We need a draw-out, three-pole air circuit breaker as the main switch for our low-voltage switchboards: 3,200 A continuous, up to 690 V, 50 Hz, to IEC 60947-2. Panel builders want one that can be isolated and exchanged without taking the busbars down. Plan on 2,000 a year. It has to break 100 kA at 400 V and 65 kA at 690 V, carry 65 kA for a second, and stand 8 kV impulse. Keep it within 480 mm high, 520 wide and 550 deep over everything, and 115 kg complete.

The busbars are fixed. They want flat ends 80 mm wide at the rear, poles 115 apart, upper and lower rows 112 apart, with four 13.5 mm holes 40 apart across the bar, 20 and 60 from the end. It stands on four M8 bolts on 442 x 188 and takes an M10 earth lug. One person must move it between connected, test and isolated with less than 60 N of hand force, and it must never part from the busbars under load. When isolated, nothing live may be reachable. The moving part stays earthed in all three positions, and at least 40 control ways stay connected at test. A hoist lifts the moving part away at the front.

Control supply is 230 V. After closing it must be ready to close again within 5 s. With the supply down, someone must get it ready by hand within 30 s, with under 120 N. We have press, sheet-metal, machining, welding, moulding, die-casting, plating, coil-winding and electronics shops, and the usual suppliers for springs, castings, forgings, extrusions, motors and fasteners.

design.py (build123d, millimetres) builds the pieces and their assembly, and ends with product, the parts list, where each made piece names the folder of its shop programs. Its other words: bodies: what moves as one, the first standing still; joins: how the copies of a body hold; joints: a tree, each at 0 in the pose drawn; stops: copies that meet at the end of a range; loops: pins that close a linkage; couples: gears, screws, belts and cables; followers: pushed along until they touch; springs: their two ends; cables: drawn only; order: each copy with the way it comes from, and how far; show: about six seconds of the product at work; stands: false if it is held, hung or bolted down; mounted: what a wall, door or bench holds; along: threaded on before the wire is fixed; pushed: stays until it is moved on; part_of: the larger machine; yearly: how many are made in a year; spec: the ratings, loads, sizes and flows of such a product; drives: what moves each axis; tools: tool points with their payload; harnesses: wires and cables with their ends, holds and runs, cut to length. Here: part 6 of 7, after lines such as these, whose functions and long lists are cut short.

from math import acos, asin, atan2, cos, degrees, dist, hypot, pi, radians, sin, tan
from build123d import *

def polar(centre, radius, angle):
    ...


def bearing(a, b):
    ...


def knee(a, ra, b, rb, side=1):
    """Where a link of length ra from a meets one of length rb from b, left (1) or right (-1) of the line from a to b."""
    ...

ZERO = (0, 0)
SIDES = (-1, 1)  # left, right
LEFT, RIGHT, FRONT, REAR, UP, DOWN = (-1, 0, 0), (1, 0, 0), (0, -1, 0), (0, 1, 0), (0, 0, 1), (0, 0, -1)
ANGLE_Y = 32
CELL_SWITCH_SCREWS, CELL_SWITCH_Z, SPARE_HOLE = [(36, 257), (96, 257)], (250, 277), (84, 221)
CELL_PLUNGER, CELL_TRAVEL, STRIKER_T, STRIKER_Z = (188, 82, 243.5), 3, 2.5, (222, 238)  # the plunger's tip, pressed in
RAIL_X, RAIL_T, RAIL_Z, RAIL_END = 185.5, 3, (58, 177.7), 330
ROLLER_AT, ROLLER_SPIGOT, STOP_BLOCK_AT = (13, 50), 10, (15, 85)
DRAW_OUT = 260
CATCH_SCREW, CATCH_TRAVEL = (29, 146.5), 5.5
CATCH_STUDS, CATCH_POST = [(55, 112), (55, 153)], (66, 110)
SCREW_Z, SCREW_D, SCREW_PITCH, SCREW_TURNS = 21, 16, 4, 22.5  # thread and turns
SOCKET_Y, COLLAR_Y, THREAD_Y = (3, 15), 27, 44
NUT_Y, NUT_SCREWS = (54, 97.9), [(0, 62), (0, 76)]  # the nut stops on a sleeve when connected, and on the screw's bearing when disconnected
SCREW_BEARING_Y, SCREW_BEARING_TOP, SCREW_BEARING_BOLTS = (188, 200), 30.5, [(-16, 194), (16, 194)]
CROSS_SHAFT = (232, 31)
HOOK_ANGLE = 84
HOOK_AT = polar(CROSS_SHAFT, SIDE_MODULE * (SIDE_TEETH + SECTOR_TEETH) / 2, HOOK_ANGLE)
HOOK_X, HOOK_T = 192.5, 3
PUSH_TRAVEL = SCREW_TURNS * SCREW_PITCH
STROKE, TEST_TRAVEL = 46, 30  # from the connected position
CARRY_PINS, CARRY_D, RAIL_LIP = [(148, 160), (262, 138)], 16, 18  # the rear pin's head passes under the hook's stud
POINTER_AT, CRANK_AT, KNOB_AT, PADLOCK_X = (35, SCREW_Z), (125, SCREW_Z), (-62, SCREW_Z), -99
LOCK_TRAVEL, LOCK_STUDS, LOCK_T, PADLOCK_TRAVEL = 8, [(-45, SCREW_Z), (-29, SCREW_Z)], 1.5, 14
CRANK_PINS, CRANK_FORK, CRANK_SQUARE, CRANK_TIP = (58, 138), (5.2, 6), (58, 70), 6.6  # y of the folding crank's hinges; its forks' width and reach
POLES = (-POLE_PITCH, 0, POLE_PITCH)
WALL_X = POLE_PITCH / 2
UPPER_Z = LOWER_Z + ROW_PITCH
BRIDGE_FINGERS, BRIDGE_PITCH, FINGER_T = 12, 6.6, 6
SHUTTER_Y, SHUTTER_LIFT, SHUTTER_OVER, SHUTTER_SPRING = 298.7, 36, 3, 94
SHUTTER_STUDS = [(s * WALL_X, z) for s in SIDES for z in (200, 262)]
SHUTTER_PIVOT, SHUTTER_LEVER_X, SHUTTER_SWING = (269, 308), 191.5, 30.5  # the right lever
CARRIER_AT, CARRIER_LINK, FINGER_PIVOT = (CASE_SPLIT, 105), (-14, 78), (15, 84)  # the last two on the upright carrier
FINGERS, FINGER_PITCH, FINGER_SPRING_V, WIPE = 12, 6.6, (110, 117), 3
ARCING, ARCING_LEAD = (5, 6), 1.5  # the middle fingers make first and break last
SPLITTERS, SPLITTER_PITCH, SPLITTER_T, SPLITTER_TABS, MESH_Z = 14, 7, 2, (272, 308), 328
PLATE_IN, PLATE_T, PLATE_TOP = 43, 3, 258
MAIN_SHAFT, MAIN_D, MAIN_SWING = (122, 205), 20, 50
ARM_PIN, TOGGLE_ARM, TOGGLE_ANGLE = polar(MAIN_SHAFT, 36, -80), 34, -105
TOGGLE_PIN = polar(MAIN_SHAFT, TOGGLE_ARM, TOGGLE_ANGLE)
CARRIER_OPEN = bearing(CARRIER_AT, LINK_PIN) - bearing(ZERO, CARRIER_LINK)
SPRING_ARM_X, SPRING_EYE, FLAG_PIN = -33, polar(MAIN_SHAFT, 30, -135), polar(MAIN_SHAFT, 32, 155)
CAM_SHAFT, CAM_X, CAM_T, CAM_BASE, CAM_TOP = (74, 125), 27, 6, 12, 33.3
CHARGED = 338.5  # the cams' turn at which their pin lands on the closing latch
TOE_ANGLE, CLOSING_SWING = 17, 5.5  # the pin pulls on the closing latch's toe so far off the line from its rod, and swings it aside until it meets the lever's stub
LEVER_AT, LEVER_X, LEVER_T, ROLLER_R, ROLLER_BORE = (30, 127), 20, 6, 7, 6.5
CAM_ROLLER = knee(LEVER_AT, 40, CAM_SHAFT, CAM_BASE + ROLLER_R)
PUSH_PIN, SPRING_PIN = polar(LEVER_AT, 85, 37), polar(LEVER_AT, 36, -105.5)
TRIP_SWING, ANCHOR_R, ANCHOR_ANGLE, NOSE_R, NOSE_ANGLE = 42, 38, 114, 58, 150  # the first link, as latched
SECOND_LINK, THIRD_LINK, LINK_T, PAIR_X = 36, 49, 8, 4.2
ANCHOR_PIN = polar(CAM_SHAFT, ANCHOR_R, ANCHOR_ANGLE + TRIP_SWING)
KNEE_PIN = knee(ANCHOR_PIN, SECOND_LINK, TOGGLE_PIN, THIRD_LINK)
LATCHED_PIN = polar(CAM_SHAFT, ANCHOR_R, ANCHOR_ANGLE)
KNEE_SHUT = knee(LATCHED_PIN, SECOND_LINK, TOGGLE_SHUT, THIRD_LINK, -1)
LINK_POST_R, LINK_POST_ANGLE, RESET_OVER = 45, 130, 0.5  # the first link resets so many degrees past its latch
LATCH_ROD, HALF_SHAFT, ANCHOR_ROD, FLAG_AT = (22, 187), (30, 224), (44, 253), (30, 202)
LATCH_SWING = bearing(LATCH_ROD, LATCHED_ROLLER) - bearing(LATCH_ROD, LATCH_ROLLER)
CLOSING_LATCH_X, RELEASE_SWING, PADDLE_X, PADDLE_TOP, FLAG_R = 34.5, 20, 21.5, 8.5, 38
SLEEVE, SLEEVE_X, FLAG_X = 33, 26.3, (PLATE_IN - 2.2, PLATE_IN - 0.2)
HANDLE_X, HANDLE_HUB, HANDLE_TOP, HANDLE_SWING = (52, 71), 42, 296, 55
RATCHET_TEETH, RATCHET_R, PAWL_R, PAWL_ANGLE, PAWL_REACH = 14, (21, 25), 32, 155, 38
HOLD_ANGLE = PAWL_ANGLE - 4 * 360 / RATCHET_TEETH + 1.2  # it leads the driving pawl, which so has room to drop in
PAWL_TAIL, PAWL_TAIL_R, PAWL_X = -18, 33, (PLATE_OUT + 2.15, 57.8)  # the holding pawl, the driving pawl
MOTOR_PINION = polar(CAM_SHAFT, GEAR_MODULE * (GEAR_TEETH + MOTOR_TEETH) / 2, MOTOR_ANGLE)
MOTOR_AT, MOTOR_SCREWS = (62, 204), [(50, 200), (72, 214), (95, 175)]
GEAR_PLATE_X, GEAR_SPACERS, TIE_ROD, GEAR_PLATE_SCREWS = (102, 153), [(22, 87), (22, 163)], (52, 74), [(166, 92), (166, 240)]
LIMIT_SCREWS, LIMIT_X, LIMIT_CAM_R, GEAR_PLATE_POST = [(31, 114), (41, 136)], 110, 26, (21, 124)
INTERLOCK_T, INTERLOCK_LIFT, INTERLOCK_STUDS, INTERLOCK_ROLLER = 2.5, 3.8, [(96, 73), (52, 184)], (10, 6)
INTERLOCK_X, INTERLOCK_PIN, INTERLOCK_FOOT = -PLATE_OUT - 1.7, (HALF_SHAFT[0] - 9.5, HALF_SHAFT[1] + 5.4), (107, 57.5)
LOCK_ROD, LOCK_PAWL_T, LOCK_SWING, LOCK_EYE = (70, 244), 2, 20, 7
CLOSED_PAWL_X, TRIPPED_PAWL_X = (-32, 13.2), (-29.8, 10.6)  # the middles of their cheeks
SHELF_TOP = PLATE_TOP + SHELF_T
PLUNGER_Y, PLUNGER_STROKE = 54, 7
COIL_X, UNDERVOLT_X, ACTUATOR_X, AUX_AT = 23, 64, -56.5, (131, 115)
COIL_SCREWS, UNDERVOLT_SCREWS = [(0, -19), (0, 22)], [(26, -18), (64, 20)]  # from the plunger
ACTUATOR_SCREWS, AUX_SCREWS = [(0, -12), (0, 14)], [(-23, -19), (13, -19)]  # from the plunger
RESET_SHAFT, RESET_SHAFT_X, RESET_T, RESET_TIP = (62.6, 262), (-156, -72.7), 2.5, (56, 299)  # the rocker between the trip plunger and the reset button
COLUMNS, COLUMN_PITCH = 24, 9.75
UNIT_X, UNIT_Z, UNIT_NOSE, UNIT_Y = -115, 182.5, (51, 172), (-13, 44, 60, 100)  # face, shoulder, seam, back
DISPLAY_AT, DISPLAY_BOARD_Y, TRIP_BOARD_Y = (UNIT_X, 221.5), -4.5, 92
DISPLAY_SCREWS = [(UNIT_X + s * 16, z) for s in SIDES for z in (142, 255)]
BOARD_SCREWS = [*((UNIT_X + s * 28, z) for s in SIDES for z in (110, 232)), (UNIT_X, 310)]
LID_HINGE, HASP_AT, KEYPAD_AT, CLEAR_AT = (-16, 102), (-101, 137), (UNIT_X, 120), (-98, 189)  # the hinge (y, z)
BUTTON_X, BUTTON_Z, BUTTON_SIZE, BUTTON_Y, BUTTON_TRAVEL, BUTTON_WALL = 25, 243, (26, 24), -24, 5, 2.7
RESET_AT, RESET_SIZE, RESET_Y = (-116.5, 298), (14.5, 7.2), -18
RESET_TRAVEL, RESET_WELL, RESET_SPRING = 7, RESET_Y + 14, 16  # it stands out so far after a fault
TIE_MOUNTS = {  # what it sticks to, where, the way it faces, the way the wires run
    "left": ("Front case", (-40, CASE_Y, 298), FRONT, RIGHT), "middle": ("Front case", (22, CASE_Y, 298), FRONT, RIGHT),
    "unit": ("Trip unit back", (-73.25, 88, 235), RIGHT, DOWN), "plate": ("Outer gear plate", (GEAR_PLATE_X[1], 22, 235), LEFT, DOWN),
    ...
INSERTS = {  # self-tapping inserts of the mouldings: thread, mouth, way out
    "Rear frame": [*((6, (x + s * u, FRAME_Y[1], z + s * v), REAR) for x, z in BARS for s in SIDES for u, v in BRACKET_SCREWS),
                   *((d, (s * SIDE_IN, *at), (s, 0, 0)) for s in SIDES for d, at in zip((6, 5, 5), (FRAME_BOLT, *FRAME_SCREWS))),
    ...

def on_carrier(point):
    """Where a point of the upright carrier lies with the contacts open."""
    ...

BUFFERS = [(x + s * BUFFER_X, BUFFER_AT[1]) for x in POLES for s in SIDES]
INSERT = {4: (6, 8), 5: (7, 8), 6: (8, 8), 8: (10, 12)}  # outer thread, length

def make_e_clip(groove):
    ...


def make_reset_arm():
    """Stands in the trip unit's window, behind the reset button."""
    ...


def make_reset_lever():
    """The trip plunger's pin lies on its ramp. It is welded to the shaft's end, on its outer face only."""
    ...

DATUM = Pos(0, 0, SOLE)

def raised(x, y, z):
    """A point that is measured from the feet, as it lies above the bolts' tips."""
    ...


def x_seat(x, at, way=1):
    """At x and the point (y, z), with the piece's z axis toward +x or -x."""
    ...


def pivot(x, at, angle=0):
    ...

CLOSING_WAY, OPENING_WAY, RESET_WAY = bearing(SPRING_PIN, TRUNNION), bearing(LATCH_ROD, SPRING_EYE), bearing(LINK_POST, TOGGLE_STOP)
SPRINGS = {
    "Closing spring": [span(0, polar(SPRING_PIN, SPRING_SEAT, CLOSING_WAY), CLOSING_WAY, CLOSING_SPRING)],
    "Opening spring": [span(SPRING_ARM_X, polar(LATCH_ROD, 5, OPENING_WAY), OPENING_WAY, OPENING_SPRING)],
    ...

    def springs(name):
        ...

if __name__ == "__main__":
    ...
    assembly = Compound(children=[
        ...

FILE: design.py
        DATUM * pivot(RESET_AT[0], RESET_SHAFT) * make_reset_arm(),  # Reset arm-1
        DATUM * pivot(RESET_SHAFT_X[1], RESET_SHAFT) * make_reset_lever(),  # Reset lever-1
        DATUM * x_seat(RESET_SHAFT_X[1] - 3.12, RESET_SHAFT, -1) * make_e_clip(4),  # Reset shaft clip-1
        *springs("Reset spring"),  # Reset spring
    ])


# ---------------------------------------------------------------- The product
S235, DC01, C45, CASE_STEEL, TURNED, ALLOY = "mild steel S235", "steel DC01", "steel C45", "case-hardening steel 16MnCr5", "free-cutting steel 11SMnPb30", "alloy steel 42CrMo4"
ZINC, BLACKENED, BLACK, SLATE, RED = "zinc steel", "blackened steel", "#1e1e22 plastic", "#414d57 plastic", "#d02a36 plastic"
YELLOW_ZINC = "brass"  # the colour of the passivation
MADE = [  # material, finish, pieces with their counts
    (S235, "#4a5257 paint", {"Left side": 1, "Right side": 1}),
    (DC01, "#566875 paint", {"Top cover": 1}),
    (DC01, "black paint", {"Base": 1}),
    (DC01, "#c9ac24 paint", {"Left catch": 1, "Right catch": 1}),
    (S235, ZINC, {"Left foot": 1, "Right foot": 1, "Upper guide": 2, "Left lower guide": 1, "Right lower guide": 1, "Left cheek": 1, "Right cheek": 1,
                  "Carrying pin": 4, "Left mechanism plate": 1, "Right mechanism plate": 1, "Inner gear plate": 1, "Outer gear plate": 1,
                  "Shutter lever": 2, "Trip lever": 2, "Interlock foot": 1, "Reset shaft": 1}),
    (S235, "black paint", {"Base seat": 2}),
    (S235, YELLOW_ZINC, {"Front angle": 1}),
    (S235, BLACKENED, {"Crank arm": 1}),
    (DC01, YELLOW_ZINC, {"Plug bracket": 1}),
    (DC01, ZINC, {"Push plate": 1, "Lock slide": 1, "Release shelf": 1, "Interlock slide": 1, "Arc runner": 3, "Arc splitter": 3 * SPLITTERS, "Chute mesh": 3,
                  "Switch striker": 1, "Reset arm": 1, "Reset lever": 1}),
    (DC01, BLACKENED, {"Paddle": 2, "Closed pawl": 1, "Tripped pawl": 1, "Rack keeper": 1, "Interlock track": 1}),
    ("structural steel S355", ZINC, {"Hook plate": 4, "Main shaft": 1, "Pole arm": 6, "Spring arm": 1, "Switch cam": 1, "Drive pin": 2, "Driving lever": 2, "Lever stub": 2}),
    ("structural steel S355", BLACKENED, {"Rail": 2}),
    (TURNED, ZINC, {"Roller stud": 2, "Stop block": 2, "Hook stud": 2, "Shutter stud": 2, "Shutter spacer": 2, "Stop sleeve": 1, "Cover post": 4, "Lock rod": 1, "Gear spacer": 2, "Tie rod": 1, "Spring seat": 1, "Spring rod": 1}),
    (TURNED, ZINC, {"Rail post": 2, "Plate post": 2, "Handle post": 1, "Link post": 1, "Gear plate post": 1}),
    ("cold-heading steel C10C", ZINC, {"Catch post": 2, "Shutter post": 2}),
    (TURNED, "chrome", {"Crank grip": 1}),
    (C45, ZINC, {"Charging shaft": 1, "Second link": 2}),
    (C45, BLACKENED, {"Racking screw": 1, "Cross shaft": 1, "Crank shank": 1, "Rack": 1, "Charging gear": 1}),
    (ALLOY, ZINC, {"Arm pin": 4, "Toggle pin": 2, "Cross rod": 2, "Latch rod": 1, "Trunnion": 1, "Tie bar": 1, "Push pin": 1, "Spring pin": 1, "Cam roller pin": 2, "Handle stop pin": 1}),
    (ALLOY, BLACKENED, {"Half shaft": 1, "Rack pinion": 1, "Side gear": 2}),
    (CASE_STEEL, ZINC, {"Cam": 2, "First link": 1, "Third link": 1, "Opening latch": 2, "Closing latch": 1, "Ratchet": 1, "Driving ratchet": 1, "Pawl": 2}),
    (CASE_STEEL, BLACKENED, {"Release sleeve": 2, "Cam roller": 2, "Latch roller": 1}),
    ("stainless steel 304", "stainless steel", {"Pointer rod": 1, "Terminal bracket": 12, "Bridge cage": 6, "Pressure plate": 12, "Nut bar": 6}),
    ("spring steel", "steel", {name: len(ends) for name, ends in SPRINGS.items()}),
    (TURNED, "copper", {"Rail roller": 2}),
    ("aluminium 6061-T6", "aluminium", {"Pointer": 1}),
    ("phosphor bronze", "silver", {"Front wiper": COLUMNS, "Rear wiper": COLUMNS}),
    ("copper CuCr1Zr", "silver", {"Earth contact": 2}),
    ("brass C260", "silver", {"Lower strip": COLUMNS, "Upper strip": COLUMNS}),
    ("cast iron", BLACKENED, {"Racking nut": 1, "Screw bearing": 1}),
    ("copper ETP", "copper", {"Earth strap": 1}),
    ("brass C360", "brass", {"Shaft bearing": 2, "Interlock roller": 1}),
    ("copper ETP", "silver", {"Terminal": 6, "Bridge finger": 12 * BRIDGE_FINGERS, "Upper conductor": 3, "Lower conductor": 3, "Contact finger": 3 * FINGERS}),
    ("silver contact AgNi", "silver", {"Contact tip": 3 * (FINGERS - len(ARCING))}),
    ("silver contact AgSnO2", "silver", {"Fixed contact": 6}),  # unlike the tips, so that the pair doesn't weld
    ("tungsten-copper contact", "steel", {"Arcing tip": 3 * len(ARCING), "Arcing contact": 3}),
    ("BMC", BLACK, {"Rear frame": 1, "Rear case": 1, "Front case": 1, "Contact carrier": 3, "Chute cap": 3}),
    ("G10 laminate", "#9a9340 plastic", {"Shutter": 1, "Shutter mask": 1, "Pole link": 3, "Coil former": 3}),
    ("GPO-3 laminate", BLACK, {"Arc shield": 1, "Transformer cover": 1, "Plug shield": 1, "Chute cheek": 6}),
    ("grain-oriented electrical steel", "steel", {"Transformer core": 3}),
    ("copper winding", "copper", {"Transformer winding": 3, "Measuring coil": 3}),
    ("cast epoxy", BLACK, {"Current transformer": 3}),
    ("PC-ABS V0", BLACK, {"Grip": 2, "Front beam": 1}),
    ("PC-ABS V0", SLATE, {"Front cover": 1, "Trip unit front": 1, "Trip unit back": 1}),
    ("PC-ABS V0", RED, {"Open button": 1, "Reset button": 1, "Lock knob": 1, "Contact flag": 1, "Plug holder": 2}),
    ("PC-ABS V0", "#2fd072 plastic", {"Close button": 1}),
    ("PC-ABS V0", "#d8dadc plastic", {"Charge flag": 1}),
    ("PA6-GF30 V0", "#34434f plastic", {"Secondary base": 1, "Charging handle": 1}),
    ("PA6-GF30 V0", BLACK, {"Secondary plug": 1, "Padlock plate": 1}),
    ("acetal (POM)", "white plastic", {"Limit cam": 1}),
    ("PC V0", "clear", {"Key lid": 1, "Flag lens": 2}),
    ("PC V0", "#44525e plastic", {"Terminal hood": 1}),
    ("PC V0", BLACK, {"Side barrier": 2}),
    ("FR4", "green plastic", {"Trip board": 1, "Display board": 1}),
]
STANDARD = {
    "ISO4017 M5x10": {"Top screw": 6},
    "ISO4017 M5x12": {"Spacer screw": 4, "Tie rod screw": 2, "Catch screw": 2, "Frame screw": 4},
    "ISO4017 M5x16": {"Foot screw": 4},
    "ISO4017 M6x8": {"Earth contact screw": 4},
    "ISO4017 M6x10": {"Cheek bolt": 8, "Roller bolt": 2},
    "ISO4017 M6x12": {"Bracket screw": 24, "Frame bolt": 2, "Tie bar bolt": 4},
    "ISO4017 M6x16": {"Hook bolt": 2, "Stop bolt": 2},
    "ISO4017 M6x20": {"Upper guide bolt": 4},
    "ISO4017 M6x25": {"Guide bolt": 6},
    "ISO4017 M8x12": {"Mounting bolt": 4},
    "ISO4017 M8x16": {"Terminal bolt": 12, "Mechanism bolt": 6},
    "ISO4017 M8x20": {"Lug bolt": 4},
    "ISO4762 M5x30": {"Screw bearing bolt": 2},
    "ISO4762 M6x16": {"Shaft bearing bolt": 4},
    "ISO4762 M8x55": {"Lower conductor bolt": 6},
    "ISO4762 M8x60": {"Upper conductor bolt": 6},
    "ISO4762 M8x160": {"Tie bolt": 4},
    "ISO4762 M10x35": {"Earth bolt": 1},
    "ISO4026 M3x4": {"Pointer screw": 1},
    "ISO10642 M5x20": {"Rack screw": 2},
    "ISO7045 M3x5": {"Secondary screw": 2 * COLUMNS},
    "ISO7045 M3x14": {"Limit switch screw": 2},
    "ISO7045 M4x6": {"Track screw": 2, "Keeper screw": 2},
    "ISO7045 M4x8": {"Bonding screw": 2, "Shield screw": 3, "Release screw": 8, "Actuator screw": 2, "Holder screw": 2},
    "ISO7045 M4x10": {"Transformer screw": 2, "Plug bracket screw": 3, "Flange screw": 2},
    "ISO7045 M4x12": {"Position switch screw": 2},
    "ISO7045 M5x6": {"Base screw": 4},
    "ISO7045 M5x10": {"Cage screw": 12, "Motor screw": 3},
    "ISO7045 M5x12": {"Block screw": 2, "Cheek screw": 3, "Chute screw": 6, "Gear plate screw": 1, "Shelf screw": 2, "Cover screw": 4},
    "ISO7045 M5x16": {"Strap screw": 2},
    "ISO7045 M5x25": {"Beam screw": 2},
    "ISO7045 M5x50": {"Trip unit screw": 3},
    "TAPPING 2.9x6.5": {"Board screw": len(BOARD_SCREWS), "Display screw": len(DISPLAY_SCREWS)},
    "TAPPING 2.9x9.5": {"Chute cheek screw": 12},
    "TAPPING 3.5x22": {"Housing screw": 3},
    "ISO4032 M4": {"Shield nut": 3, "Pawl nut": 1},
    "ISO4032 M8": {"Shutter nut": 2},
    "ISO4032 M10": {"Earth nut": 1},
    "CLINCH M5": {"Foot nut": 4, "Base nut": 2, "Top nut": 6, "Block nut": 2},
    "ISO7089 M5": {"Base washer": 4, "Frame screw washer": 4, "Foot washer": 4, "Top washer": 6, "Catch washer": 2},
    "ISO7089 M6": {"Side washer": 14, "Frame washer": 2, "Interlock washer": 2, "Friction washer": 2},
    "ISO7089 M8": {"Mounting washer": 4, "Lug washer": 4, "Tie washer": 4, "Shutter washer": 2},
    "ISO7089 M10": {"Earth washer": 2},
    "RIVET 3x6": {"Shield rivet": 4},
    "DIN6799 4": {"Flag clip": 2, "Button clip": 2, "Reset clip": 1, "Reset shaft clip": 1, "Interlock clip": 1},
    "DIN6799 6": {"Roller clip": 2, "Arm clip": 4, "Toggle clip": 2, "Trip lever clip": 2, "Lock rod clip": 2},
    "DIN6799 8": {"Screw clip": 1, "Half shaft clip": 2},
    "DIN6799 9": {"Handle clip": 1},
    "DIN6799 12": {"Cam clip": 2},
    "ISO2338 3x12": {"Interlock pin": 1},
    "ISO2338 3x20": {"Limit cam pin": 1},
    "ISO2338 4x14": {"Crank pin": 2},
    "ISO2338 4x24": {"Charging gear pin": 1},
    "ISO2338 5x12": {"Flag pin": 1},
    "ISO2338 5x14": {"Latch pin": 1},
    "ISO2338 5x20": {"Pointer pin": 1},
    "ISO2338 6x28": {"Gear pin": 3},
    "ISO2338 6x6": {"Rail stop pin": 2},
    "ISO2338 6x12": {"Cam pin": 1},
    "ISO2338 6x16": {"Shutter pin": 2},
    "ISO2338 6x100": {"Finger pin": 3},
    "ISO2338 8x16": {"Guide dowel": 4},
    "ISO2338 8x40": {"Conductor pin": 12},
    "ISO2338 8x100": {"Carrier pin": 3},
    "ISO2338 10x110": {"Carrier pivot": 3},
}


def thread(d, pitch, a, b, male=False):
    return {"male": male, "d": d, "pitch": pitch, "from": a, "to": b}


def feet(screws, depth=8):
    return [thread(4, 0.7, (*at, 0), (*at, depth)) for at in screws]


MOTOR, SHUNT, CLOSER = "charging gear motor with freewheel, 230 V 110 W, 40 rpm, 6 N m", "shunt release solenoid 230 V 40 VA", "closing solenoid with anti-pump circuit 230 V 40 VA"
UNDERVOLT, ACTUATOR = "undervoltage release solenoid with delay unit 230 V 12 VA", "magnet-held trip actuator 24 V"
AUXILIARY, MICRO, TACTILE = "auxiliary switch, 4 changeovers, 3 make and 1 break, 230 V 6 A", "micro switch 250 V 5 A", "tactile switch 6 x 6 with round cap, 12 V 50 mA"
CELL_SWITCH = "plunger limit switch with cable, 250 V 3 A"
SHOULDER_THREAD = [thread(4, 0.7, (0, 0, 0), (0, 0, -6), True)]
UNITS = [  # what is bought, material, finish, grams, threads, pieces with their counts
    ("DIN 923 shoulder screw M4, shoulder 2.3, with locking patch", "steel", ZINC, 2, SHOULDER_THREAD, {"Catch stud": 4, "Shutter guide screw": 4}),
    ("DIN 923 shoulder screw M4, shoulder 4.3, with locking patch", "steel", ZINC, 2.4, SHOULDER_THREAD, {"Pawl screw": 2, "Interlock stud": 2}),
    ("DIN 923 shoulder screw M4, shoulder 8, with locking patch", "steel", ZINC, 3.1, SHOULDER_THREAD, {"Lock stud": 2, "Shutter anchor": 2}),
    ("ISO 10644 socket head screw M6x60 with captive washer", "steel", ZINC, 16, [thread(6, 1, (0, 0, -34.4), (0, 0, -58.4), True)], {"Case screw": 4}),
    ("ISO 7093 large washer M6", "steel", ZINC, 2.8, [], {"Roller washer": 2}),
    ("DIN 127 B split lock washer M5", "steel", ZINC, 0.4, [], {"Foot lock washer": 4, "Top lock washer": 6, "Catch lock washer": 2, "Frame screw lock washer": 4}),
    ("DIN 127 B split lock washer M6", "steel", ZINC, 0.8, [], {"Side lock washer": 14, "Roller lock washer": 2, "Frame lock washer": 2, "Bracket lock washer": 24}),
    ("DIN 127 B split lock washer M8", "steel", ZINC, 1.6, [], {"Shutter lock washer": 2, "Lug lock washer": 4, "Terminal lock washer": 12}),
    ("DIN 127 B split lock washer M10", "steel", ZINC, 2.5, [], {"Earth lock washer": 1}),
    ("DIN 6796 conical spring washer M6", "steel", ZINC, 1.4, [], {"Earth contact washer": 4}),
    ("DIN 6796 conical spring washer M8", "steel", ZINC, 3.1, [], {"Conductor washer": 12}),
    ("DIN 471 circlip 10 x 1", "spring steel", BLACKENED, 0.3, [], {"Latch clip": 4}),
    ("DIN 471 circlip 18 x 1.2", "spring steel", BLACKENED, 1.1, [], {"First link clip": 2}),
    ("ISO 8751 light coiled spring pin 2x8", "steel", BLACKENED, 0.1, [], {"Lid pin": 2}),
    ("ISO 8752 slotted spring pin 3x16", "steel", BLACKENED, 0.5, [], {"Sleeve pin": 1}),
    ("ISO 8752 slotted spring pin 5x14", "steel", ZINC, 1.3, [], {"Mechanism dowel": 2}),
    *[(f"self-tapping thin-wall insert M{d} x {length}, outside M{outside}", "brass", "brass", round(0.0066 * (outside ** 2 - d * d) * length, 1),
       [thread(d, pitch, (0, 0, 0), (0, 0, length)), thread(outside, -pitch, (0, 0, 0), (0, 0, length), True)],
       {f"Insert M{d}": sum(row[0] == d for rows in INSERTS.values() for row in rows)}) for (d, (outside, length)), pitch in zip(INSERT.items(), (0.7, 0.8, 1, 1.25))],
    ("DIN 562 square nut M3", "steel", ZINC, 0.3, [thread(3, 0.5, (0, 0, 0), (0, 0, 1.8))], {"Secondary nut": 2 * COLUMNS}),
    ("push-in rubber buffer 12 x 6", "rubber NBR", "black rubber", 1, [], {"Opening buffer": len(BUFFERS)}),
    ("DIN 988 shim ring 14 x 20 x 2", "steel", "steel", 2.5, [], {"Ratchet shim": 1}),
    ("spacer sleeve 6.4 x 12 x 8.5", "steel", ZINC, 5, [], {"Guide spacer": 6}),
    ("sintered flanged bush 14 x 18 x 5", "sintered bronze", "brass", 5, [], {"Bush": 4}),
    ("sintered flanged bush 12 x 16 x 5", "sintered bronze", "brass", 5, [], {"Gear plate bush": 2}),
    ("self-adhesive cable tie mount 12.5 x 12.5", "PA6", "white plastic", 0.3, [], {"Tie mount": len(TIE_MOUNTS)}),
    (CELL_SWITCH, "plastic", "#8d8a90 plastic", 60, [], {"Position switch": 1}),
    (CELL_SWITCH, "steel", ZINC, 4, [], {"Position switch plunger": 1}),
    (MOTOR, "steel", "#38383c paint", 1300, [thread(5, 0.8, (GEAR_PLATE_X[1], *at), (GEAR_PLATE_X[1] - 9, *at)) for at in MOTOR_SCREWS], {"Motor case": 1}),
    (MOTOR, "steel", BLACKENED, 65, [], {"Motor pinion": 1}),
    (MICRO, "plastic", "#2c4a8c plastic", 9, [], {"Limit switch": 1}),
    (MICRO, "plastic", BLACK, 0.2, [], {"Limit switch plunger": 1}),
    (SHUNT, "steel", "#a2a6a2 plastic", 450, feet(COIL_SCREWS), {"Shunt coil": 1}),
    (SHUNT, "steel", ZINC, 13, [], {"Shunt plunger": 1}),
    (CLOSER, "steel", "#a9b0b2 plastic", 450, feet(COIL_SCREWS), {"Closing coil": 1}),
    (CLOSER, "steel", ZINC, 13, [], {"Closing plunger": 1}),
    (UNDERVOLT, "steel", BLACK, 480, feet(UNDERVOLT_SCREWS), {"Undervoltage release": 1}),
    (UNDERVOLT, "steel", ZINC, 13, [], {"Undervoltage plunger": 1}),
    (ACTUATOR, "steel", ZINC, 70, feet(ACTUATOR_SCREWS, -8), {"Trip actuator": 1}),
    (ACTUATOR, "steel", ZINC, 6, [], {"Trip plunger": 1}),
    (AUXILIARY, "plastic", "#ddd8cc plastic", 200, feet(AUX_SCREWS), {"Auxiliary switch": 1}),
    (AUXILIARY, "plastic", "white plastic", 3, [], {"Auxiliary plunger": 1}),
    ("LED display, 4 digits, green, common cathode, 2.1 V 20 mA", "plastic", "#225650 plastic", 7, [], {"Display": 1}),
    (TACTILE, "plastic", BLACK, 0.3, [], {"Clear switch": 1}),
    (TACTILE, "plastic", SLATE, 0.2, [], {"Clear key": 1}),
    ("membrane keypad, 8 keys, self-adhesive, with pin header", "PET", "#5c656e plastic", 1.5, [], {"Keypad": 1}),
]
COUNT = {name: n for pieces in [*(row[-1] for row in MADE + UNITS), *STANDARD.values()] for name, n in pieces.items()}

pieces = {name: {"folder": name.lower().replace(" ", "_"), "material": material, "finish": finish} for material, finish, names in MADE for name in names}
pieces |= {name: {"bought": size} for size, names in STANDARD.items() for name in names}
pieces |= {name: {"bought": what, "material": material, "finish": finish, "grams": grams, **({"threads": threads} if threads else {})}
           for what, material, finish, grams, threads, names in UNITS for name in names}
pieces["Open button"]["folder"] = pieces["Close button"]["folder"] = "push_button"
pieces["Catch post"]["set"] = pieces["Shutter post"]["set"] = True
pieces["Front wiper"]["flexible"] = pieces["Rear wiper"]["flexible"] = True
pieces["Latch clip"]["flexible"] = pieces["First link clip"]["flexible"] = True  # pliers spread them over their shafts
pieces["Lower conductor bolt"]["material"] = pieces["Upper conductor bolt"]["material"] = "stainless steel 304"  # A2-70
pieces["Mounting bolt"]["hosted"] = True  # into the switchboard's bearers
pieces["Block screw"]["finish"] = pieces["Plug bracket screw"]["finish"] = pieces["Cover screw"]["finish"] = pieces["Beam screw"]["finish"] = pieces["Rack screw"]["finish"] = BLACKENED
pieces["Trip unit screw"]["finish"] = pieces["Shelf screw"]["finish"] = pieces["Flange screw"]["finish"] = pieces["Mounting washer"]["finish"] = YELLOW_ZINC
pieces["Racking screw"]["threads"] = [thread(SCREW_D, SCREW_PITCH, (0, THREAD_Y, 0), (0, SCREW_BEARING_Y[0] - 0.2, 0), True)]
pieces["Racking nut"]["threads"] = [thread(SCREW_D, SCREW_PITCH, (0, NUT_Y[0], SCREW_Z), (0, NUT_Y[1], SCREW_Z))]


def one(name, *numbers):
    return [f"{name}-{n}" for n in numbers or (1,)]


def every(*names):
    return [f"{name}-{n + 1}" for name in names for n in range(COUNT[name])]


def share(k, parts, *names):
    """The k-th of so many equal shares of each piece's copies: one side's, one pole's."""
    return [copy for name in names for copy in every(name)[k * COUNT[name] // parts:(k + 1) * COUNT[name] // parts]]


def joined(how, many, hosts):
    """Each host holds an equal share of the many."""
    return [[copy, hosts[k * len(hosts) // len(many)], how] for k, copy in enumerate(many)]


def hinge(name, on, at, x=0, moves=None, **more):
    """A hinge about x through the point (y, z); the body that it moves has its name unless another is given."""
    return {"name": name, "type": "hinge", "on": on, "moves": moves or name, "at": raised(x, *at), "axis": RIGHT, **more}


def slide(name, on, at, axis, moves=None, **more):
    return {"name": name, "type": "slide", "on": on, "moves": moves or name, "at": raised(*at), "axis": axis, **more}


def put(copies, way=None, travel=30, **more):
    return {"put": copies if isinstance(copies, list) else [copies] if copies[0] == "@" else every(copies), **({"from": way, "travel": travel} if way else {}), **more}


def group(name, *steps):
    return {"group": name, "steps": list(steps)}

def inward(*names):
    """The left and the right copies of each piece in turn, each from its own side."""
    return [put(share(k, 2, name), way) for name in names for k, way in enumerate((LEFT, RIGHT))]


def outward(name):
    """The left and the right copies, each from the middle."""
    return [put(share(k, 2, name), way) for k, way in enumerate((RIGHT, LEFT))]


def inserts_of(moulding, way=None):
    """The copies of that moulding's inserts, or of those that go in from one side."""
    return [copy for d in INSERT for copy, (name, out) in zip(every(f"Insert M{d}"), [(name, out) for name, rows in INSERTS.items() for size, _, out in rows if size == d])
            if name == moulding and way in (None, out)]


def with_inserts(moulding):
    return [put(moulding), *(put(inserts_of(moulding, way), way) for way in (FRONT, REAR, LEFT, RIGHT, UP) if inserts_of(moulding, way))]


def mounts_on(*hosts):
    return [copy for copy, (host, *_) in zip(every("Tie mount"), TIE_MOUNTS.values()) if host in hosts]


def finger_body(pole, n):
    return f"{'arcing ' * (n in ARCING)}fingers {pole + 1}"


def fingers_of(pole, arcing):
    return [copy for n, copy in enumerate(share(pole, 3, "Contact finger")) if (n in ARCING) == arcing]


HANDS = ("left", "right")
bodies = {
    "cradle": every("Base"),
    "racking screw": every("Racking screw", "Screw clip", "Stop sleeve"),  # the sleeve is loose on the screw
    "push plate": every("Racking nut", "Pointer pin", "Push plate", "Rack", "Rack screw"),
    "cross shaft": every("Cross shaft", "Rack pinion", "Side gear", "Gear pin"),
    **{f"{hand} hook": share(k, 2, "Hook plate") for k, hand in enumerate(HANDS)},
    **{f"{hand} rail roller": share(k, 2, "Rail roller") for k, hand in enumerate(HANDS)},
    "pointer": every("Pointer rod", "Pointer", "Pointer screw"),
    "screw lock": every("Lock slide", "Lock knob"),
    "padlock plate": every("Padlock plate"),
    "crank": every("Crank grip") + one("Crank pin", 1),
    "crank arm": every("Crank arm"),
    "crank shank": every("Crank shank") + one("Crank pin", 2),
    **{f"{hand} shutter lever": share(k, 2, "Shutter lever", "Shutter pin") for k, hand in enumerate(HANDS)},
    "shutter": every("Shutter", "Shutter post"),
    "rails": every("Rail", "Rail stop pin", "Catch stud", "Rail post"),
    **{f"{hand} catch": every(f"{hand.title()} catch") + share(k, 2, "Catch post") for k, hand in enumerate(HANDS)},
    "breaker": every(
        "Rear case", "Front case", "Tie bolt", "Tie washer", "Cover post", "Left cheek", "Right cheek", "Carrying pin", "Drive pin", "Cheek bolt", "Cheek screw",
        "Upper conductor", "Fixed contact", "Arc runner", "Upper conductor bolt", "Lower conductor", "Lower conductor bolt", "Carrier pivot",
        "Current transformer", "Transformer cover", "Transformer screw", "Arc splitter", "Chute cheek", "Chute mesh", "Chute cap", "Chute cheek screw", "Chute screw",
        "Shaft bearing", "Shaft bearing bolt", "Left mechanism plate", "Right mechanism plate", "Mechanism bolt", "Flange screw", "Mechanism dowel", "Bush", "Tie bar", "Tie bar bolt", "Cross rod",
        "Trunnion", "Spring seat", "Latch rod", "Latch clip", "Plate post", "Inner gear plate", "Outer gear plate", "Gear plate bush", "Gear plate post", "Gear spacer", "Tie rod", "Spacer screw", "Tie rod screw", "Gear plate screw",
        "Motor case", "Motor screw", "Limit switch", "Limit switch screw", "Release shelf", "Shelf screw", "Shunt coil", "Closing coil", "Undervoltage release",
        "Trip actuator", "Auxiliary switch", "Release screw", "Actuator screw", "Plug shield", "Plug bracket", "Plug bracket screw", "Secondary plug", "Lower strip", "Upper strip", "Plug holder", "Holder screw",
        "Trip unit back", "Trip unit front", "Trip unit screw", "Housing screw", "Trip board", "Display board", "Board screw", "Display screw", "Display", "Clear switch", "Keypad", "Lid pin",
        "Front cover", "Cover screw", "Flag lens", "Nut bar", "Opening buffer", "Transformer core", "Transformer winding", "Interlock washer", "Interlock stud", "Pawl nut", "Earth strap",
        "Strap screw", "Case screw", "Switch striker", "Arcing contact", "Conductor washer", "Conductor pin", "Coil former", "Measuring coil", "Lock rod", "Lock rod clip",
    ) + one("Pawl screw", 1) + inserts_of("Front case") + inserts_of("Rear case") + mounts_on("Front case", "Rear case", "Trip unit back", "Outer gear plate", "Left mechanism plate"),
    "charging shaft": every("Charging shaft", "Cam", "Cam clip", "Cam pin", "First link clip", "Ratchet", "Driving ratchet", "Ratchet shim", "Handle clip", "Charging gear", "Charging gear pin", "Limit cam", "Limit cam pin"),
    "motor": every("Motor pinion"),
    "limit switch": every("Limit switch plunger"),
    "handle": every("Charging handle", "Handle stop pin", "Handle post") + one("Pawl screw", 2) + inserts_of("Charging handle"),
    "holding pawl": one("Pawl", 1),
    "driving pawl": one("Pawl", 2),
    "driving lever": every("Driving lever", "Lever stub", "Push pin", "Spring pin", "Cam roller pin"),
    **{f"{hand} cam roller": share(k, 2, "Cam roller") for k, hand in enumerate(HANDS)},
    "spring rod": every("Spring rod", "Closing spring"),
    "first link": every("First link", "Link post"),
    "second link": every("Second link", "Toggle pin", "Toggle clip"),
    "third link": every("Third link"),
    "main shaft": every("Main shaft", "Pole arm", "Spring arm", "Flag pin", "Switch cam", "Arm pin", "Arm clip"),
    **{f"pole link {k + 1}": share(k, 3, "Pole link") for k in range(3)},
    **{f"carrier {k + 1}": share(k, 3, "Contact carrier", "Finger pin", "Carrier pin") for k in range(3)},
    **{f"fingers {k + 1}": fingers_of(k, False) + share(k, 3, "Contact tip") for k in range(3)},
    **{f"arcing fingers {k + 1}": fingers_of(k, True) + share(k, 3, "Arcing tip") for k in range(3)},
    "opening latch": every("Opening latch", "Latch pin", "Latch roller"),  # the roller turns on its pin
    "closing latch": every("Closing latch"),
    "half shaft": every("Half shaft", "Half shaft clip", "Sleeve pin", "Trip lever", "Trip lever clip") + share(0, 2, "Release sleeve", "Paddle"),
    "interlock": every("Interlock slide", "Interlock pin", "Interlock foot", "Interlock roller", "Interlock clip"),  # the roller turns on the foot
    "closing sleeve": share(1, 2, "Release sleeve", "Paddle"),
    **{name.lower(): every(name) + share(k, 2, "Flag clip") for k, name in enumerate(("Contact flag", "Charge flag"))},
    **{name.lower(): every(name) + share(k, 2, "Button clip") for k, name in enumerate(("Open button", "Close button"))},
    "reset button": every("Reset button", "Reset clip"),
    "reset rocker": every("Reset shaft", "Reset arm", "Reset lever", "Reset shaft clip"),
    "position switch": every("Position switch plunger"),
    **{name.lower(): every(name) for name in ("Shunt plunger", "Closing plunger", "Undervoltage plunger", "Trip plunger", "Auxiliary plunger", "Key lid", "Clear key", "Closed pawl", "Tripped pawl")},
}

TOGGLE_OVER = bearing(LATCHED_PIN, KNEE_SHUT) - bearing(ANCHOR_PIN, KNEE_PIN) + TRIP_SWING  # the second link, past dead centre on its stop
TOGGLE_FOLD = bearing(LATCHED_PIN, knee(LATCHED_PIN, SECOND_LINK, TOGGLE_PIN, THIRD_LINK)) - bearing(ANCHOR_PIN, KNEE_PIN) + TRIP_SWING  # latched, with the contacts open on their buffers
RACKED_OUT = {"racking screw": -360 * SCREW_TURNS}
UNLATCHED = {"charging shaft": CHARGED, "open button": BUTTON_TRAVEL}
FINGER_SWING, ARCING_SWING = (degrees(wipe / (UPPER_Z - CARRIER_AT[1] - FINGER_PIVOT[1])) + 0.7 for wipe in (WIPE, WIPE + ARCING_LEAD))
joints = [
    {"name": "racking screw", "type": "hinge", "on": "cradle", "moves": "racking screw", "at": raised(0, ANGLE_Y + 1, SCREW_Z), "axis": REAR, "range": [-360 * SCREW_TURNS, 0]},
    slide("push plate", "cradle", (0, NUT_Y[0], SCREW_Z), REAR, range=[0, PUSH_TRAVEL]),
    hinge("cross shaft", "cradle", CROSS_SHAFT),
    *[hinge(f"{hand} hook", "cradle", HOOK_AT, s * (HOOK_X + HOOK_T)) for s, hand in zip(SIDES, HANDS)],
    *[hinge(f"{hand} rail roller", "cradle", ROLLER_AT, s * (RAIL_X + RAIL_T / 2)) for s, hand in zip(SIDES, HANDS)],
    {"name": "pointer", "type": "hinge", "on": "cradle", "moves": "pointer", "at": raised(POINTER_AT[0], ANGLE_Y + 1, SCREW_Z), "axis": REAR, "range": [0, 56]},
    slide("screw lock", "cradle", (LOCK_STUDS[0][0], ANGLE_Y - 1.5, SCREW_Z), RIGHT, range=[0, LOCK_TRAVEL], holds_by=["Friction washer-1", "Lock slide-1"]),
    slide("padlock plate", "cradle", (PADLOCK_X, 4, SCREW_Z), FRONT, range=[0, PADLOCK_TRAVEL], after={"screw lock": LOCK_TRAVEL}),
    slide("crank", "cradle", (CRANK_AT[0], 15, SCREW_Z), FRONT, range=[0, 260], comes_out=True),
    *[{"name": name, "type": "hinge", "on": on, "moves": name, "at": raised(CRANK_AT[0], y, SCREW_Z), "axis": UP, "range": [-90, 90], "after": {"crank": 260}, "holds_by": "hand"}
      for name, on, y in (("crank arm", "crank", CRANK_PINS[0]), ("crank shank", "crank arm", CRANK_PINS[1]))],
    slide("rails", "cradle", (RAIL_X, 100, RAIL_Z[0]), FRONT, range=[0, DRAW_OUT], after={**RACKED_OUT, "left catch": CATCH_TRAVEL, "right catch": CATCH_TRAVEL}),
    *[slide(f"{hand} catch", "rails", (s * (RAIL_X - 1), *CATCH_STUDS[0]), DOWN, range=[0, CATCH_TRAVEL]) for s, hand in zip(SIDES, HANDS)],
    slide("racking", "rails", (RAIL_X, *CARRY_PINS[0]), FRONT, moves="breaker", range=[0, STROKE], lifts_off=True),
    *[hinge(f"{hand} shutter lever", "cradle", SHUTTER_PIVOT, s * SHUTTER_LEVER_X, range=[-2 * SHUTTER_SWING, 0]) for s, hand in zip(SIDES, HANDS)],
    slide("position switch", "cradle", (*CELL_PLUNGER[:2], CELL_SWITCH_Z[0] + 5), DOWN, range=[0, CELL_TRAVEL]),
    slide("shutter", "cradle", (WALL_X, SHUTTER_Y + 1, SHUTTER_STUDS[0][1]), DOWN, range=[0, SHUTTER_LIFT]),
    hinge("charging shaft", "breaker", CAM_SHAFT, range=[0, 360]),  # one cycle; it turns on and never back
    hinge("motor", "breaker", MOTOR_PINION, GEAR_PLATE_X[1] - 6),
    slide("limit switch", "breaker", (LIMIT_X, 42, CAM_SHAFT[1]), REAR, range=[0, 1.5]),
    hinge("handle", "breaker", CAM_SHAFT, HANDLE_X[1] - 5, range=[0, HANDLE_SWING]),
    hinge("holding pawl", "breaker", polar(CAM_SHAFT, PAWL_R, HOLD_ANGLE), PAWL_X[0], range=[-20, 0]),
    hinge("driving pawl", "handle", polar(CAM_SHAFT, PAWL_R, PAWL_ANGLE), PAWL_X[1], range=[-20, 0]),
    hinge("driving lever", "breaker", LEVER_AT, range=[0, 32]),
    *[hinge(f"{hand} cam roller", "driving lever", CAM_ROLLER, s * (CAM_X + CAM_T / 2)) for s, hand in zip(SIDES, HANDS)],
    slide("spring rod", "breaker", (0, *polar(SPRING_PIN, 50, CLOSING_WAY)), (0, *polar(ZERO, 1, CLOSING_WAY)), range=[0, 20]),
    hinge("first link", "breaker", CAM_SHAFT, range=[-TRIP_SWING - RESET_OVER, 0], after={**UNLATCHED, "main shaft": 0}),
    hinge("second link", "first link", ANCHOR_PIN, range=[0, TOGGLE_FOLD + 1.6 * RESET_OVER], after={**UNLATCHED, "main shaft": 0}),
    hinge("third link", "second link", KNEE_PIN),
    hinge("main shaft", "breaker", MAIN_SHAFT, range=[0, MAIN_SWING], after={"charging shaft": CHARGED, "first link": -TRIP_SWING}),
    *[hinge(f"pole link {k + 1}", "main shaft", ARM_PIN, x) for k, x in enumerate(POLES)],
    *[hinge(f"carrier {k + 1}", "breaker", CARRIER_AT, x) for k, x in enumerate(POLES)],
    *[hinge(f"{name} {k + 1}", f"carrier {k + 1}", on_carrier(FINGER_PIVOT), x, range=[0, swing]) for k, x in enumerate(POLES) for name, swing in (("fingers", FINGER_SWING), ("arcing fingers", ARCING_SWING))],
    hinge("opening latch", "breaker", LATCH_ROD, range=[0, LATCH_SWING]),
    hinge("closing latch", "breaker", LATCH_ROD, CLOSING_LATCH_X + 2, range=[-CLOSING_SWING, 0]),
    slide("interlock", "breaker", (INTERLOCK_X - 1, *INTERLOCK_STUDS[0]), UP, range=[0, INTERLOCK_LIFT + 0.1]),
    hinge("half shaft", "breaker", HALF_SHAFT, range=[-RELEASE_SWING - 1, 0]),
    hinge("closing sleeve", "breaker", HALF_SHAFT, SLEEVE_X, range=[-RELEASE_SWING - 1, 0]),
    hinge("closed pawl", "breaker", LOCK_ROD, CLOSED_PAWL_X[1], range=[-LOCK_SWING, 0]),
    hinge("tripped pawl", "breaker", LOCK_ROD, TRIPPED_PAWL_X[1], range=[0, LOCK_SWING]),
    hinge("contact flag", "breaker", FLAG_AT, -PLATE_IN - 1),
    hinge("charge flag", "breaker", FLAG_AT, PLATE_IN + 1, range=[0, 28]),
    slide("shunt plunger", "breaker", (-COIL_X, PLUNGER_Y, SHELF_TOP + 5), DOWN, range=[0, PLUNGER_STROKE]),
    slide("closing plunger", "breaker", (COIL_X, PLUNGER_Y, SHELF_TOP + 5), DOWN, range=[0, PLUNGER_STROKE]),
    slide("undervoltage plunger", "breaker", (UNDERVOLT_X, PLUNGER_Y, SHELF_TOP + 5), DOWN, range=[0, PLUNGER_STROKE], after={"open button": BUTTON_TRAVEL}),
    slide("trip plunger", "breaker", (ACTUATOR_X, PLUNGER_Y, PLATE_TOP - 15), DOWN, range=[0, PLUNGER_STROKE], after={"open button": BUTTON_TRAVEL}),
    slide("auxiliary plunger", "breaker", (*AUX_AT, SHELF_TOP + 5), DOWN, range=[-2, 6]),
    *[slide(name, "breaker", (s * BUTTON_X, -8, BUTTON_Z), REAR, range=[0, BUTTON_TRAVEL]) for s, name in zip(SIDES, ("open button", "close button"))],
    hinge("reset rocker", "breaker", RESET_SHAFT, RESET_SHAFT_X[1] - 1.5, range=[0, 11]),
    slide("reset button", "breaker", (RESET_AT[0], -8, RESET_AT[1]), FRONT, range=[0, RESET_TRAVEL]),
    slide("clear key", "breaker", (CLEAR_AT[0], DISPLAY_BOARD_Y - 2.5, CLEAR_AT[1]), REAR, range=[0, 0.25]),
    hinge("key lid", "breaker", LID_HINGE, UNIT_X, range=[0, 90], holds_by=["Lid pin-1", "Key lid-1"]),
]

SPRING_BODIES = {
    "Closing spring": [("spring rod", "breaker")],
    "Opening spring": [("breaker", "main shaft")],
    "Link spring": [("first link", "breaker")],
    "Contact spring": [(f"carrier {k + 1}", finger_body(k, n)) for k in range(3) for n in range(FINGERS)],
    "Blocking spring": [("closed pawl", "tripped pawl")],
    "Latch spring": [("breaker", "opening latch")],
    "Long spring": [("breaker", name) for name in ("closing latch", "charge flag")],
    "Handle spring": [("breaker", "handle")],
    "Short spring": [("rails", "left catch"), ("rails", "right catch"), ("breaker", "half shaft"), ("breaker", "closing sleeve"), ("breaker", "holding pawl"), ("handle", "driving pawl")],
    "Shutter spring": 2 * [("cradle", "shutter")],
    "Lock spring": [], "Bridge spring": [],  # they keep their length
    "Button spring": [("breaker", "open button"), ("breaker", "close button")],
    "Reset spring": [("breaker", "reset button")],
}
LAST_GUIDE_BOLTS = one("Guide bolt", 3, 6)  # their heads stand before the lower lug bolts


def side_steps(k):
    """One side of the cradle with its hook, guides and rail."""
    hand, out, inside = HANDS[k], (LEFT, RIGHT)[k], (RIGHT, LEFT)[k]
    mine = lambda name: share(k, 2, name)
    return [
        group(f"{hand} hook", put(mine("Hook plate")[:1]), put(mine("Hook plate")[1:], out)),
        group(f"{hand} catch", put(f"{hand.title()} catch"), put(mine("Catch post"), out)),
        group(f"{hand} rail", put(mine("Rail")), put(mine("Rail stop pin") + mine("Rail post"), out), put(f"@{hand} catch", inside), put(mine("Catch stud"), inside),
              put(one("Short spring", k + 1), out)),
        group(f"{hand} side", put(f"{hand.title()} side"), put(mine("Grip"), out), put(f"@{hand} hook", inside), put(mine("Hook stud"), inside), put(mine("Side washer"), out),
              put(mine("Side lock washer"), out), put(mine("Hook bolt"), out), put(mine("Roller stud"), inside), put(mine("Roller washer"), out), put(mine("Roller lock washer"), out), put(mine("Roller bolt"), out),
              put(mine("Rail roller"), inside), put(mine("Roller clip"), FRONT), put(mine("Guide spacer"), inside), put(f"{hand.title()} lower guide", inside),
              put(mine("Upper guide"), inside), put(mine("Guide dowel"), out), put([bolt for bolt in mine("Guide bolt") + mine("Upper guide bolt") if bolt not in LAST_GUIDE_BOLTS], out),
              *([put(every("Position switch", "Position switch plunger"), inside), put(every("Position switch screw") + mounts_on("Right side"), inside)] if k else [])),
    ]


def terminal_steps(k):
    """A jig squeezes each row of springs, and slides it on with its plate."""
    rows = [(2 * k, UP, DOWN), (2 * k + 1, DOWN, UP)]
    return [*[group(f"springs {row + 1}", put(one("Pressure plate", row + 1)), put(share(row, 12, "Bridge spring"), under)) for row, _, under in rows],
            group(f"terminal {k + 1}", put(one("Terminal", k + 1)), put(one("Bridge cage", k + 1), FRONT), put(one("Cage screw", 2 * k + 1), LEFT), put(one("Cage screw", 2 * k + 2), RIGHT),
                  *[put(share(row, 12, "Bridge finger"), way) for row, way, _ in rows], *[put(f"@springs {row + 1}", REAR, 150) for row, *_ in rows])]


def pole_steps(k):
    mine, n = lambda name: share(k, 3, name), k + 1
    return [
        group(f"fixed contact {n}", put(mine("Upper conductor")), *(put([pad], FRONT) for pad in mine("Fixed contact") + mine("Arcing contact")), put(one("Conductor pin", n + 3), DOWN)),
        group(f"lower conductor {n}", put(mine("Lower conductor")), put(one("Conductor pin", n), DOWN)),
        *[group(finger.lower(), put([finger]), put([tip], REAR)) for finger, tip in zip(fingers_of(k, False) + fingers_of(k, True), mine("Contact tip") + mine("Arcing tip"))],
        group(f"carrier {n}", put(mine("Contact carrier")), put(mine("Pole link"), FRONT), put(mine("Carrier pin"), RIGHT, 110), put(mine("Contact spring"), (0, *polar(ZERO, 1, CARRIER_OPEN))),
              put([f"@{finger.lower()}" for finger in mine("Contact finger")], (0, *polar(ZERO, 1, CARRIER_OPEN)), 50), put(mine("Finger pin") + mine("Carrier pivot"), RIGHT, 120)),
        group(f"measuring coil {n}", put(mine("Coil former")), put(mine("Measuring coil"), in_place="wound")),
        group(f"transformer {n}", put(mine("Transformer core")), put(mine("Transformer winding"), in_place="wound"), put(f"@measuring coil {n}", REAR), put(mine("Current transformer"), in_place="poured")),
        group(f"chute {n}", put(mine("Chute cheek")[:1]), put(mine("Arc splitter") + mine("Chute mesh") + mine("Chute cap"), RIGHT), put(mine("Chute cheek")[1:], RIGHT),
              put(mine("Chute cheek screw")[:2], LEFT), put(mine("Chute cheek screw")[2:], RIGHT)),
    ]


PIN_WAYS = [(0, *polar(ZERO, s, HOOK_ANGLE)) for s in SIDES]
FORK_WAY = polar(ZERO, -110, bearing(FLAG_AT, FLAG_PIN))
order = [
    # the poles
    *[step for k in range(3) for step in pole_steps(k)],
    group("main shaft", put("Main shaft"), put(one("Pole arm", 3), LEFT, 160), put("Spring arm", LEFT, 130), put("Flag pin", LEFT, 20), *[put(one("Pole arm", n), LEFT, 60) for n in (2, 1)],
          *[put(one("Pole arm", n), RIGHT, 160) for n in (4, 5, 6)], put("Switch cam", RIGHT), *inward("Shaft bearing")),
    *[group(f"{hand} cheek", put(f"{hand.title()} cheek"), put(share(k, 2, "Carrying pin", "Drive pin"), (LEFT, RIGHT)[k]), *[put("Switch striker", RIGHT)] * k) for k, hand in enumerate(HANDS)],
    # the mechanism, stacked on its left plate
    group("toggle", put("First link"), put("Link post", LEFT), put(one("Second link", 2), RIGHT), put("Toggle pin", RIGHT), put("Third link", LEFT), put(one("Second link", 1), LEFT), put("Toggle clip", FRONT, 15)),
    group("cam shaft", put("Charging shaft"), put("@toggle", LEFT, 70), put(one("First link clip", 1), LEFT, 60), put(one("First link clip", 2), RIGHT, 170)),
    group("spring strut", put("Spring seat"), put("Trunnion", RIGHT, 70), put("Closing spring", FRONT, 80), put("Spring rod", (0, *polar(ZERO, -1, CLOSING_WAY)), 80)),
    *[group(f"{hand} lever", put(share(k, 2, "Driving lever")), put(share(k, 2, "Lever stub", "Cam roller"), (LEFT, RIGHT)[k]), put(share(k, 2, "Cam roller pin"), (LEFT, RIGHT)[k]))
      for k, hand in enumerate(HANDS)],
    group("latches", put("Latch rod"), put(one("Opening latch", 1), LEFT, 50), put("Latch pin", RIGHT), put("Latch roller", RIGHT), put(one("Opening latch", 2), RIGHT, 50),
          put(one("Latch clip", 1), LEFT, 50), put(one("Latch clip", 2, 3), RIGHT, 50), put("Closing latch", RIGHT), put(one("Latch clip", 4), RIGHT)),
    *[group(f"{hand} paddle", put(share(k, 2, "Release sleeve")), put(share(k, 2, "Paddle"), UP)) for k, hand in enumerate(HANDS)],
    group("half shaft", put("Half shaft"), put("@left paddle", LEFT, 70), put("Sleeve pin", FRONT), put("@right paddle", RIGHT, 80)),
    group("blocking pawls", put("Closed pawl"), put("Tripped pawl", DOWN, 50), put("Lock rod", RIGHT, 100), put("Lock rod clip", FRONT), put("Blocking spring", UP)),
    group("drive", put("@left lever"), put(every("Push pin", "Spring pin"), RIGHT), put("@cam shaft", RIGHT, 100), put("@right lever", RIGHT, 150),
          put(one("Cam", 1), LEFT), put(one("Cam", 2), RIGHT, 140), put("Cam pin", RIGHT, 140), put("Cam clip", REAR, 25), put("@latches", path=[(0, -3, 16), (0, -45, 58)]), put("@half shaft", UP, 60),
          put("@blocking pawls", UP, 50)),
    group("interlock", put("Interlock slide"), put("Interlock pin", RIGHT), put("Interlock foot", LEFT), put("Interlock roller", LEFT), put("Interlock clip", FRONT)),
    group("right plate", put("Right mechanism plate"), put(share(1, 2, "Bush"), LEFT), put("Plate post", RIGHT), put("Tie rod", RIGHT), put(one("Tie rod screw", 1), LEFT),
          put(one("Pawl", 1), RIGHT), put(one("Pawl screw", 1), RIGHT), put("Pawl nut", LEFT)),
    group("mechanism", put("Left mechanism plate"), put(mounts_on("Left mechanism plate"), LEFT), put(share(0, 2, "Bush"), RIGHT), put("@drive", RIGHT), put("Tie bar", FRONT), put("Cross rod", RIGHT, 100),
          put("Charge flag", RIGHT, 60), put("@right plate", RIGHT, 130), put("@spring strut", REAR, 120), *inward("Tie bar bolt"), put("Opening spring", REAR, 120),
          put("Link spring", path=[(0, *polar(ZERO, 12, RESET_WAY + 90)), (0, -120, 0)]), put(every("Half shaft clip") + one("Flag clip", 2), FRONT), put("Interlock washer", LEFT), put("@interlock", LEFT), put("Interlock stud", LEFT),
          *inward("Trip lever"), put("Trip lever clip", FRONT), put(every("Latch spring", "Long spring") + one("Short spring", 3, 4), REAR, 100),
          *[put([copy], RIGHT, 120) for copy in ("Ratchet-1", "Ratchet shim-1", "Driving ratchet-1")], put(one("Short spring", 5), RIGHT)),
    group("handle", *with_inserts("Charging handle"), put(every("Handle stop pin", "Handle post"), LEFT), put(one("Pawl", 2), LEFT), put(one("Pawl screw", 2), LEFT), put(one("Short spring", 6), LEFT)),
    group("inner gear plate", put("Inner gear plate"), put(one("Gear plate bush", 1), LEFT), put("Gear spacer", RIGHT), put(share(0, 2, "Spacer screw"), LEFT)),
    group("motor", put("Outer gear plate"), put(one("Gear plate bush", 2) + every("Gear plate post"), LEFT), put(every("Motor case", "Motor pinion"), LEFT), put("Motor screw", RIGHT), put(mounts_on("Outer gear plate"), LEFT)),
    # releases, trip unit and cover
    group("releases", put("Release shelf"), *[put(every(*unit), UP, 60) for unit in (("Shunt coil", "Shunt plunger"), ("Closing coil", "Closing plunger"),
                                                                                   ("Undervoltage release", "Undervoltage plunger"), ("Auxiliary switch", "Auxiliary plunger"))],
          put("Release screw", DOWN), put(every("Trip actuator", "Trip plunger"), DOWN), put("Actuator screw", UP)),
    group("moving block", put("Secondary plug"), put(every("Lower strip", "Upper strip"), REAR, 50)),
    group("fixed block", put("Secondary base"), put("Secondary nut", UP), put(every("Front wiper", "Rear wiper"), DOWN, 60), put("Secondary screw", FRONT)),
    group("reset rocker", put("Reset shaft"), put("Reset arm", LEFT, 50), put("Reset lever", RIGHT), put("Reset shaft clip", FRONT)),
    group("trip unit back", put("Trip unit back"), put("Trip board", FRONT, 60), put("Board screw", FRONT, 60), put("@reset rocker", FRONT), put(mounts_on("Trip unit back"), RIGHT)),
    group("display", put("Display board"), put(every("Display", "Clear switch", "Clear key"), FRONT)),
    group("trip unit front", put("Trip unit front"), put("@display", REAR, 80), put("Display screw", REAR, 80), put("Keypad", FRONT), put("Key lid", FRONT), *inward("Lid pin")),
    group("cover", put("Front cover"), put("Flag lens", FRONT), put("Button spring", FRONT), put(every("Open button", "Close button", "Reset button"), FRONT, 80), put("Reset spring", REAR, 140),
          put(every("Button clip", "Reset clip"), path=[(-12, 0, 0), (0, 140, 0)])),
    # the body
    group("front case", *with_inserts("Front case"), put("Opening buffer", REAR, 80), put("Mechanism dowel", FRONT)),
    # The braids are welded beforehand: each carrier hangs forward on them while the conductors are bolted down, and is then laid in its seats
    group("breaker", *with_inserts("Rear case"), *[put(f"@lower conductor {k + 1}", FRONT, 120) for k in range(3)], put(share(0, 2, "Nut bar", "Conductor washer"), FRONT, 60),
          put("Lower conductor bolt", path=[(0, 0, 57), (0, -60, 0)]), put(share(1, 2, "Nut bar"), FRONT, 60),
          *[put(f"@fixed contact {k + 1}", FRONT, 120) for k in range(3)], put("Arc runner", path=[(0, 0, 3), (0, -80, 0)]), put(share(1, 2, "Conductor washer"), UP, 170), put("Upper conductor bolt", UP, 170),
          *[put(f"@carrier {k + 1}", FRONT, 120) for k in range(3)], *[put(f"@transformer {k + 1}", REAR, 70) for k in range(3)],
          put("Transformer cover", REAR, 50), put(every("Transformer screw") + mounts_on("Rear case"), REAR, 50), put(share(2, 4, "Conductor pin"), DOWN, 45), put(share(3, 4, "Conductor pin"), UP, 45),
          put("@front case", FRONT, 100), put("Tie washer", REAR), put("Tie bolt", REAR, 170), put("Cover post", FRONT), put("Case screw", REAR, 100),
          put("@main shaft", FRONT, 60), put("Shaft bearing bolt", FRONT, 50), put(one("Arm pin", 1, 2, 3), path=[(24, 0, 0), (0, -50, 0)]), put(one("Arm clip", 1, 2, 3), DOWN, 120),
          put("@mechanism", path=[(0, -45, 0), (0, 0, 14), (0, -60, 0)]),
          *[put(share(k, 2, name), path=[(0, -17, 0), (s * 60, 0, 0), (0, -140, 0)]) for name in ("Mechanism bolt", "Flange screw") for k, s in enumerate(SIDES)],
          put(one("Arm pin", 4), path=[(23, 0, 0), (0, -9, 22), (0, 0, 90)]), put(one("Arm clip", 4), DOWN, 12),
          put("Contact flag", path=[(5.5, 0, 0), (0, *FORK_WAY)]), put(one("Flag clip", 1), FRONT),
          put("@releases", path=[(0, 0, 27), (0, -160, 0)]), put("Shelf screw", FRONT, 150), put(mounts_on("Front case"), path=[(0, -10, 0), (0, 0, 70)]),
          put("@handle", RIGHT, 130), put("Handle clip", FRONT, 100), put("Handle spring", path=[(0, *polar(ZERO, 13, 81)), (0, -80, 0)]),
          put("@inner gear plate", RIGHT, 70), put(one("Tie rod screw", 2), RIGHT, 90), put("Limit cam", RIGHT, 60), put("Limit cam pin", FRONT, 90),
          put(every("Limit switch", "Limit switch plunger"), FRONT, 50), put("Limit switch screw", RIGHT, 80), put("Charging gear", RIGHT, 70), put("Charging gear pin", FRONT, 110),
          put("@motor", RIGHT, 120), put(share(1, 2, "Spacer screw"), RIGHT), put("Gear plate screw", FRONT, 140),
          put("@left cheek", LEFT), put("@right cheek", RIGHT), *inward("Cheek bolt"), put("Earth strap", path=[(0, -10, 0), (50, 0, 0)]), put(every("Cheek screw", "Strap screw"), FRONT, 140),
          put("Plug shield", UP, 40), put("Plug bracket", UP, 40), put("Plug bracket screw", FRONT, 40),
          put("@moving block", UP), put("Plug holder", UP, 40), put("Holder screw", UP, 50),
          put("@trip unit back", path=[(-3, 0, 0), (0, -150, 0)]), put("Trip unit screw", FRONT, 100), put("@trip unit front", FRONT, 80), put("Housing screw", FRONT, 60),
          *[put(f"@chute {k + 1}", UP, 110) for k in range(3)], put("Chute screw", UP), put("@cover", FRONT, 170), put("Cover screw", FRONT, 130)),
    # the cradle
    *side_steps(0), *side_steps(1), *[step for k in range(6) for step in terminal_steps(k)],
    group("shutter", put("Shutter"), put("Shutter post", FRONT)),
    group("rear frame", *with_inserts("Rear frame"), *[put(f"@terminal {k + 1}", FRONT, 170) for k in range(6)], put("Terminal bracket", REAR, 110), put("Bracket lock washer", REAR, 120), put("Bracket screw", REAR, 120),
          *[put(every(name)[k::2], way, 20) for name in ("Terminal lock washer", "Terminal bolt") for k, way in enumerate((UP, DOWN))],
          put("Shutter mask", FRONT), put("@shutter", FRONT), put("Shutter guide screw", FRONT), put("Shutter anchor", FRONT), put("Shutter spring", FRONT)),
    group("drawer", put("@breaker"), *[put(f"@{hand} rail", path=[(0, STROKE - 1, 0), (0, 0, -140)]) for hand in HANDS]),
    group("nut", put("Racking nut"), put("Pointer pin", RIGHT)),
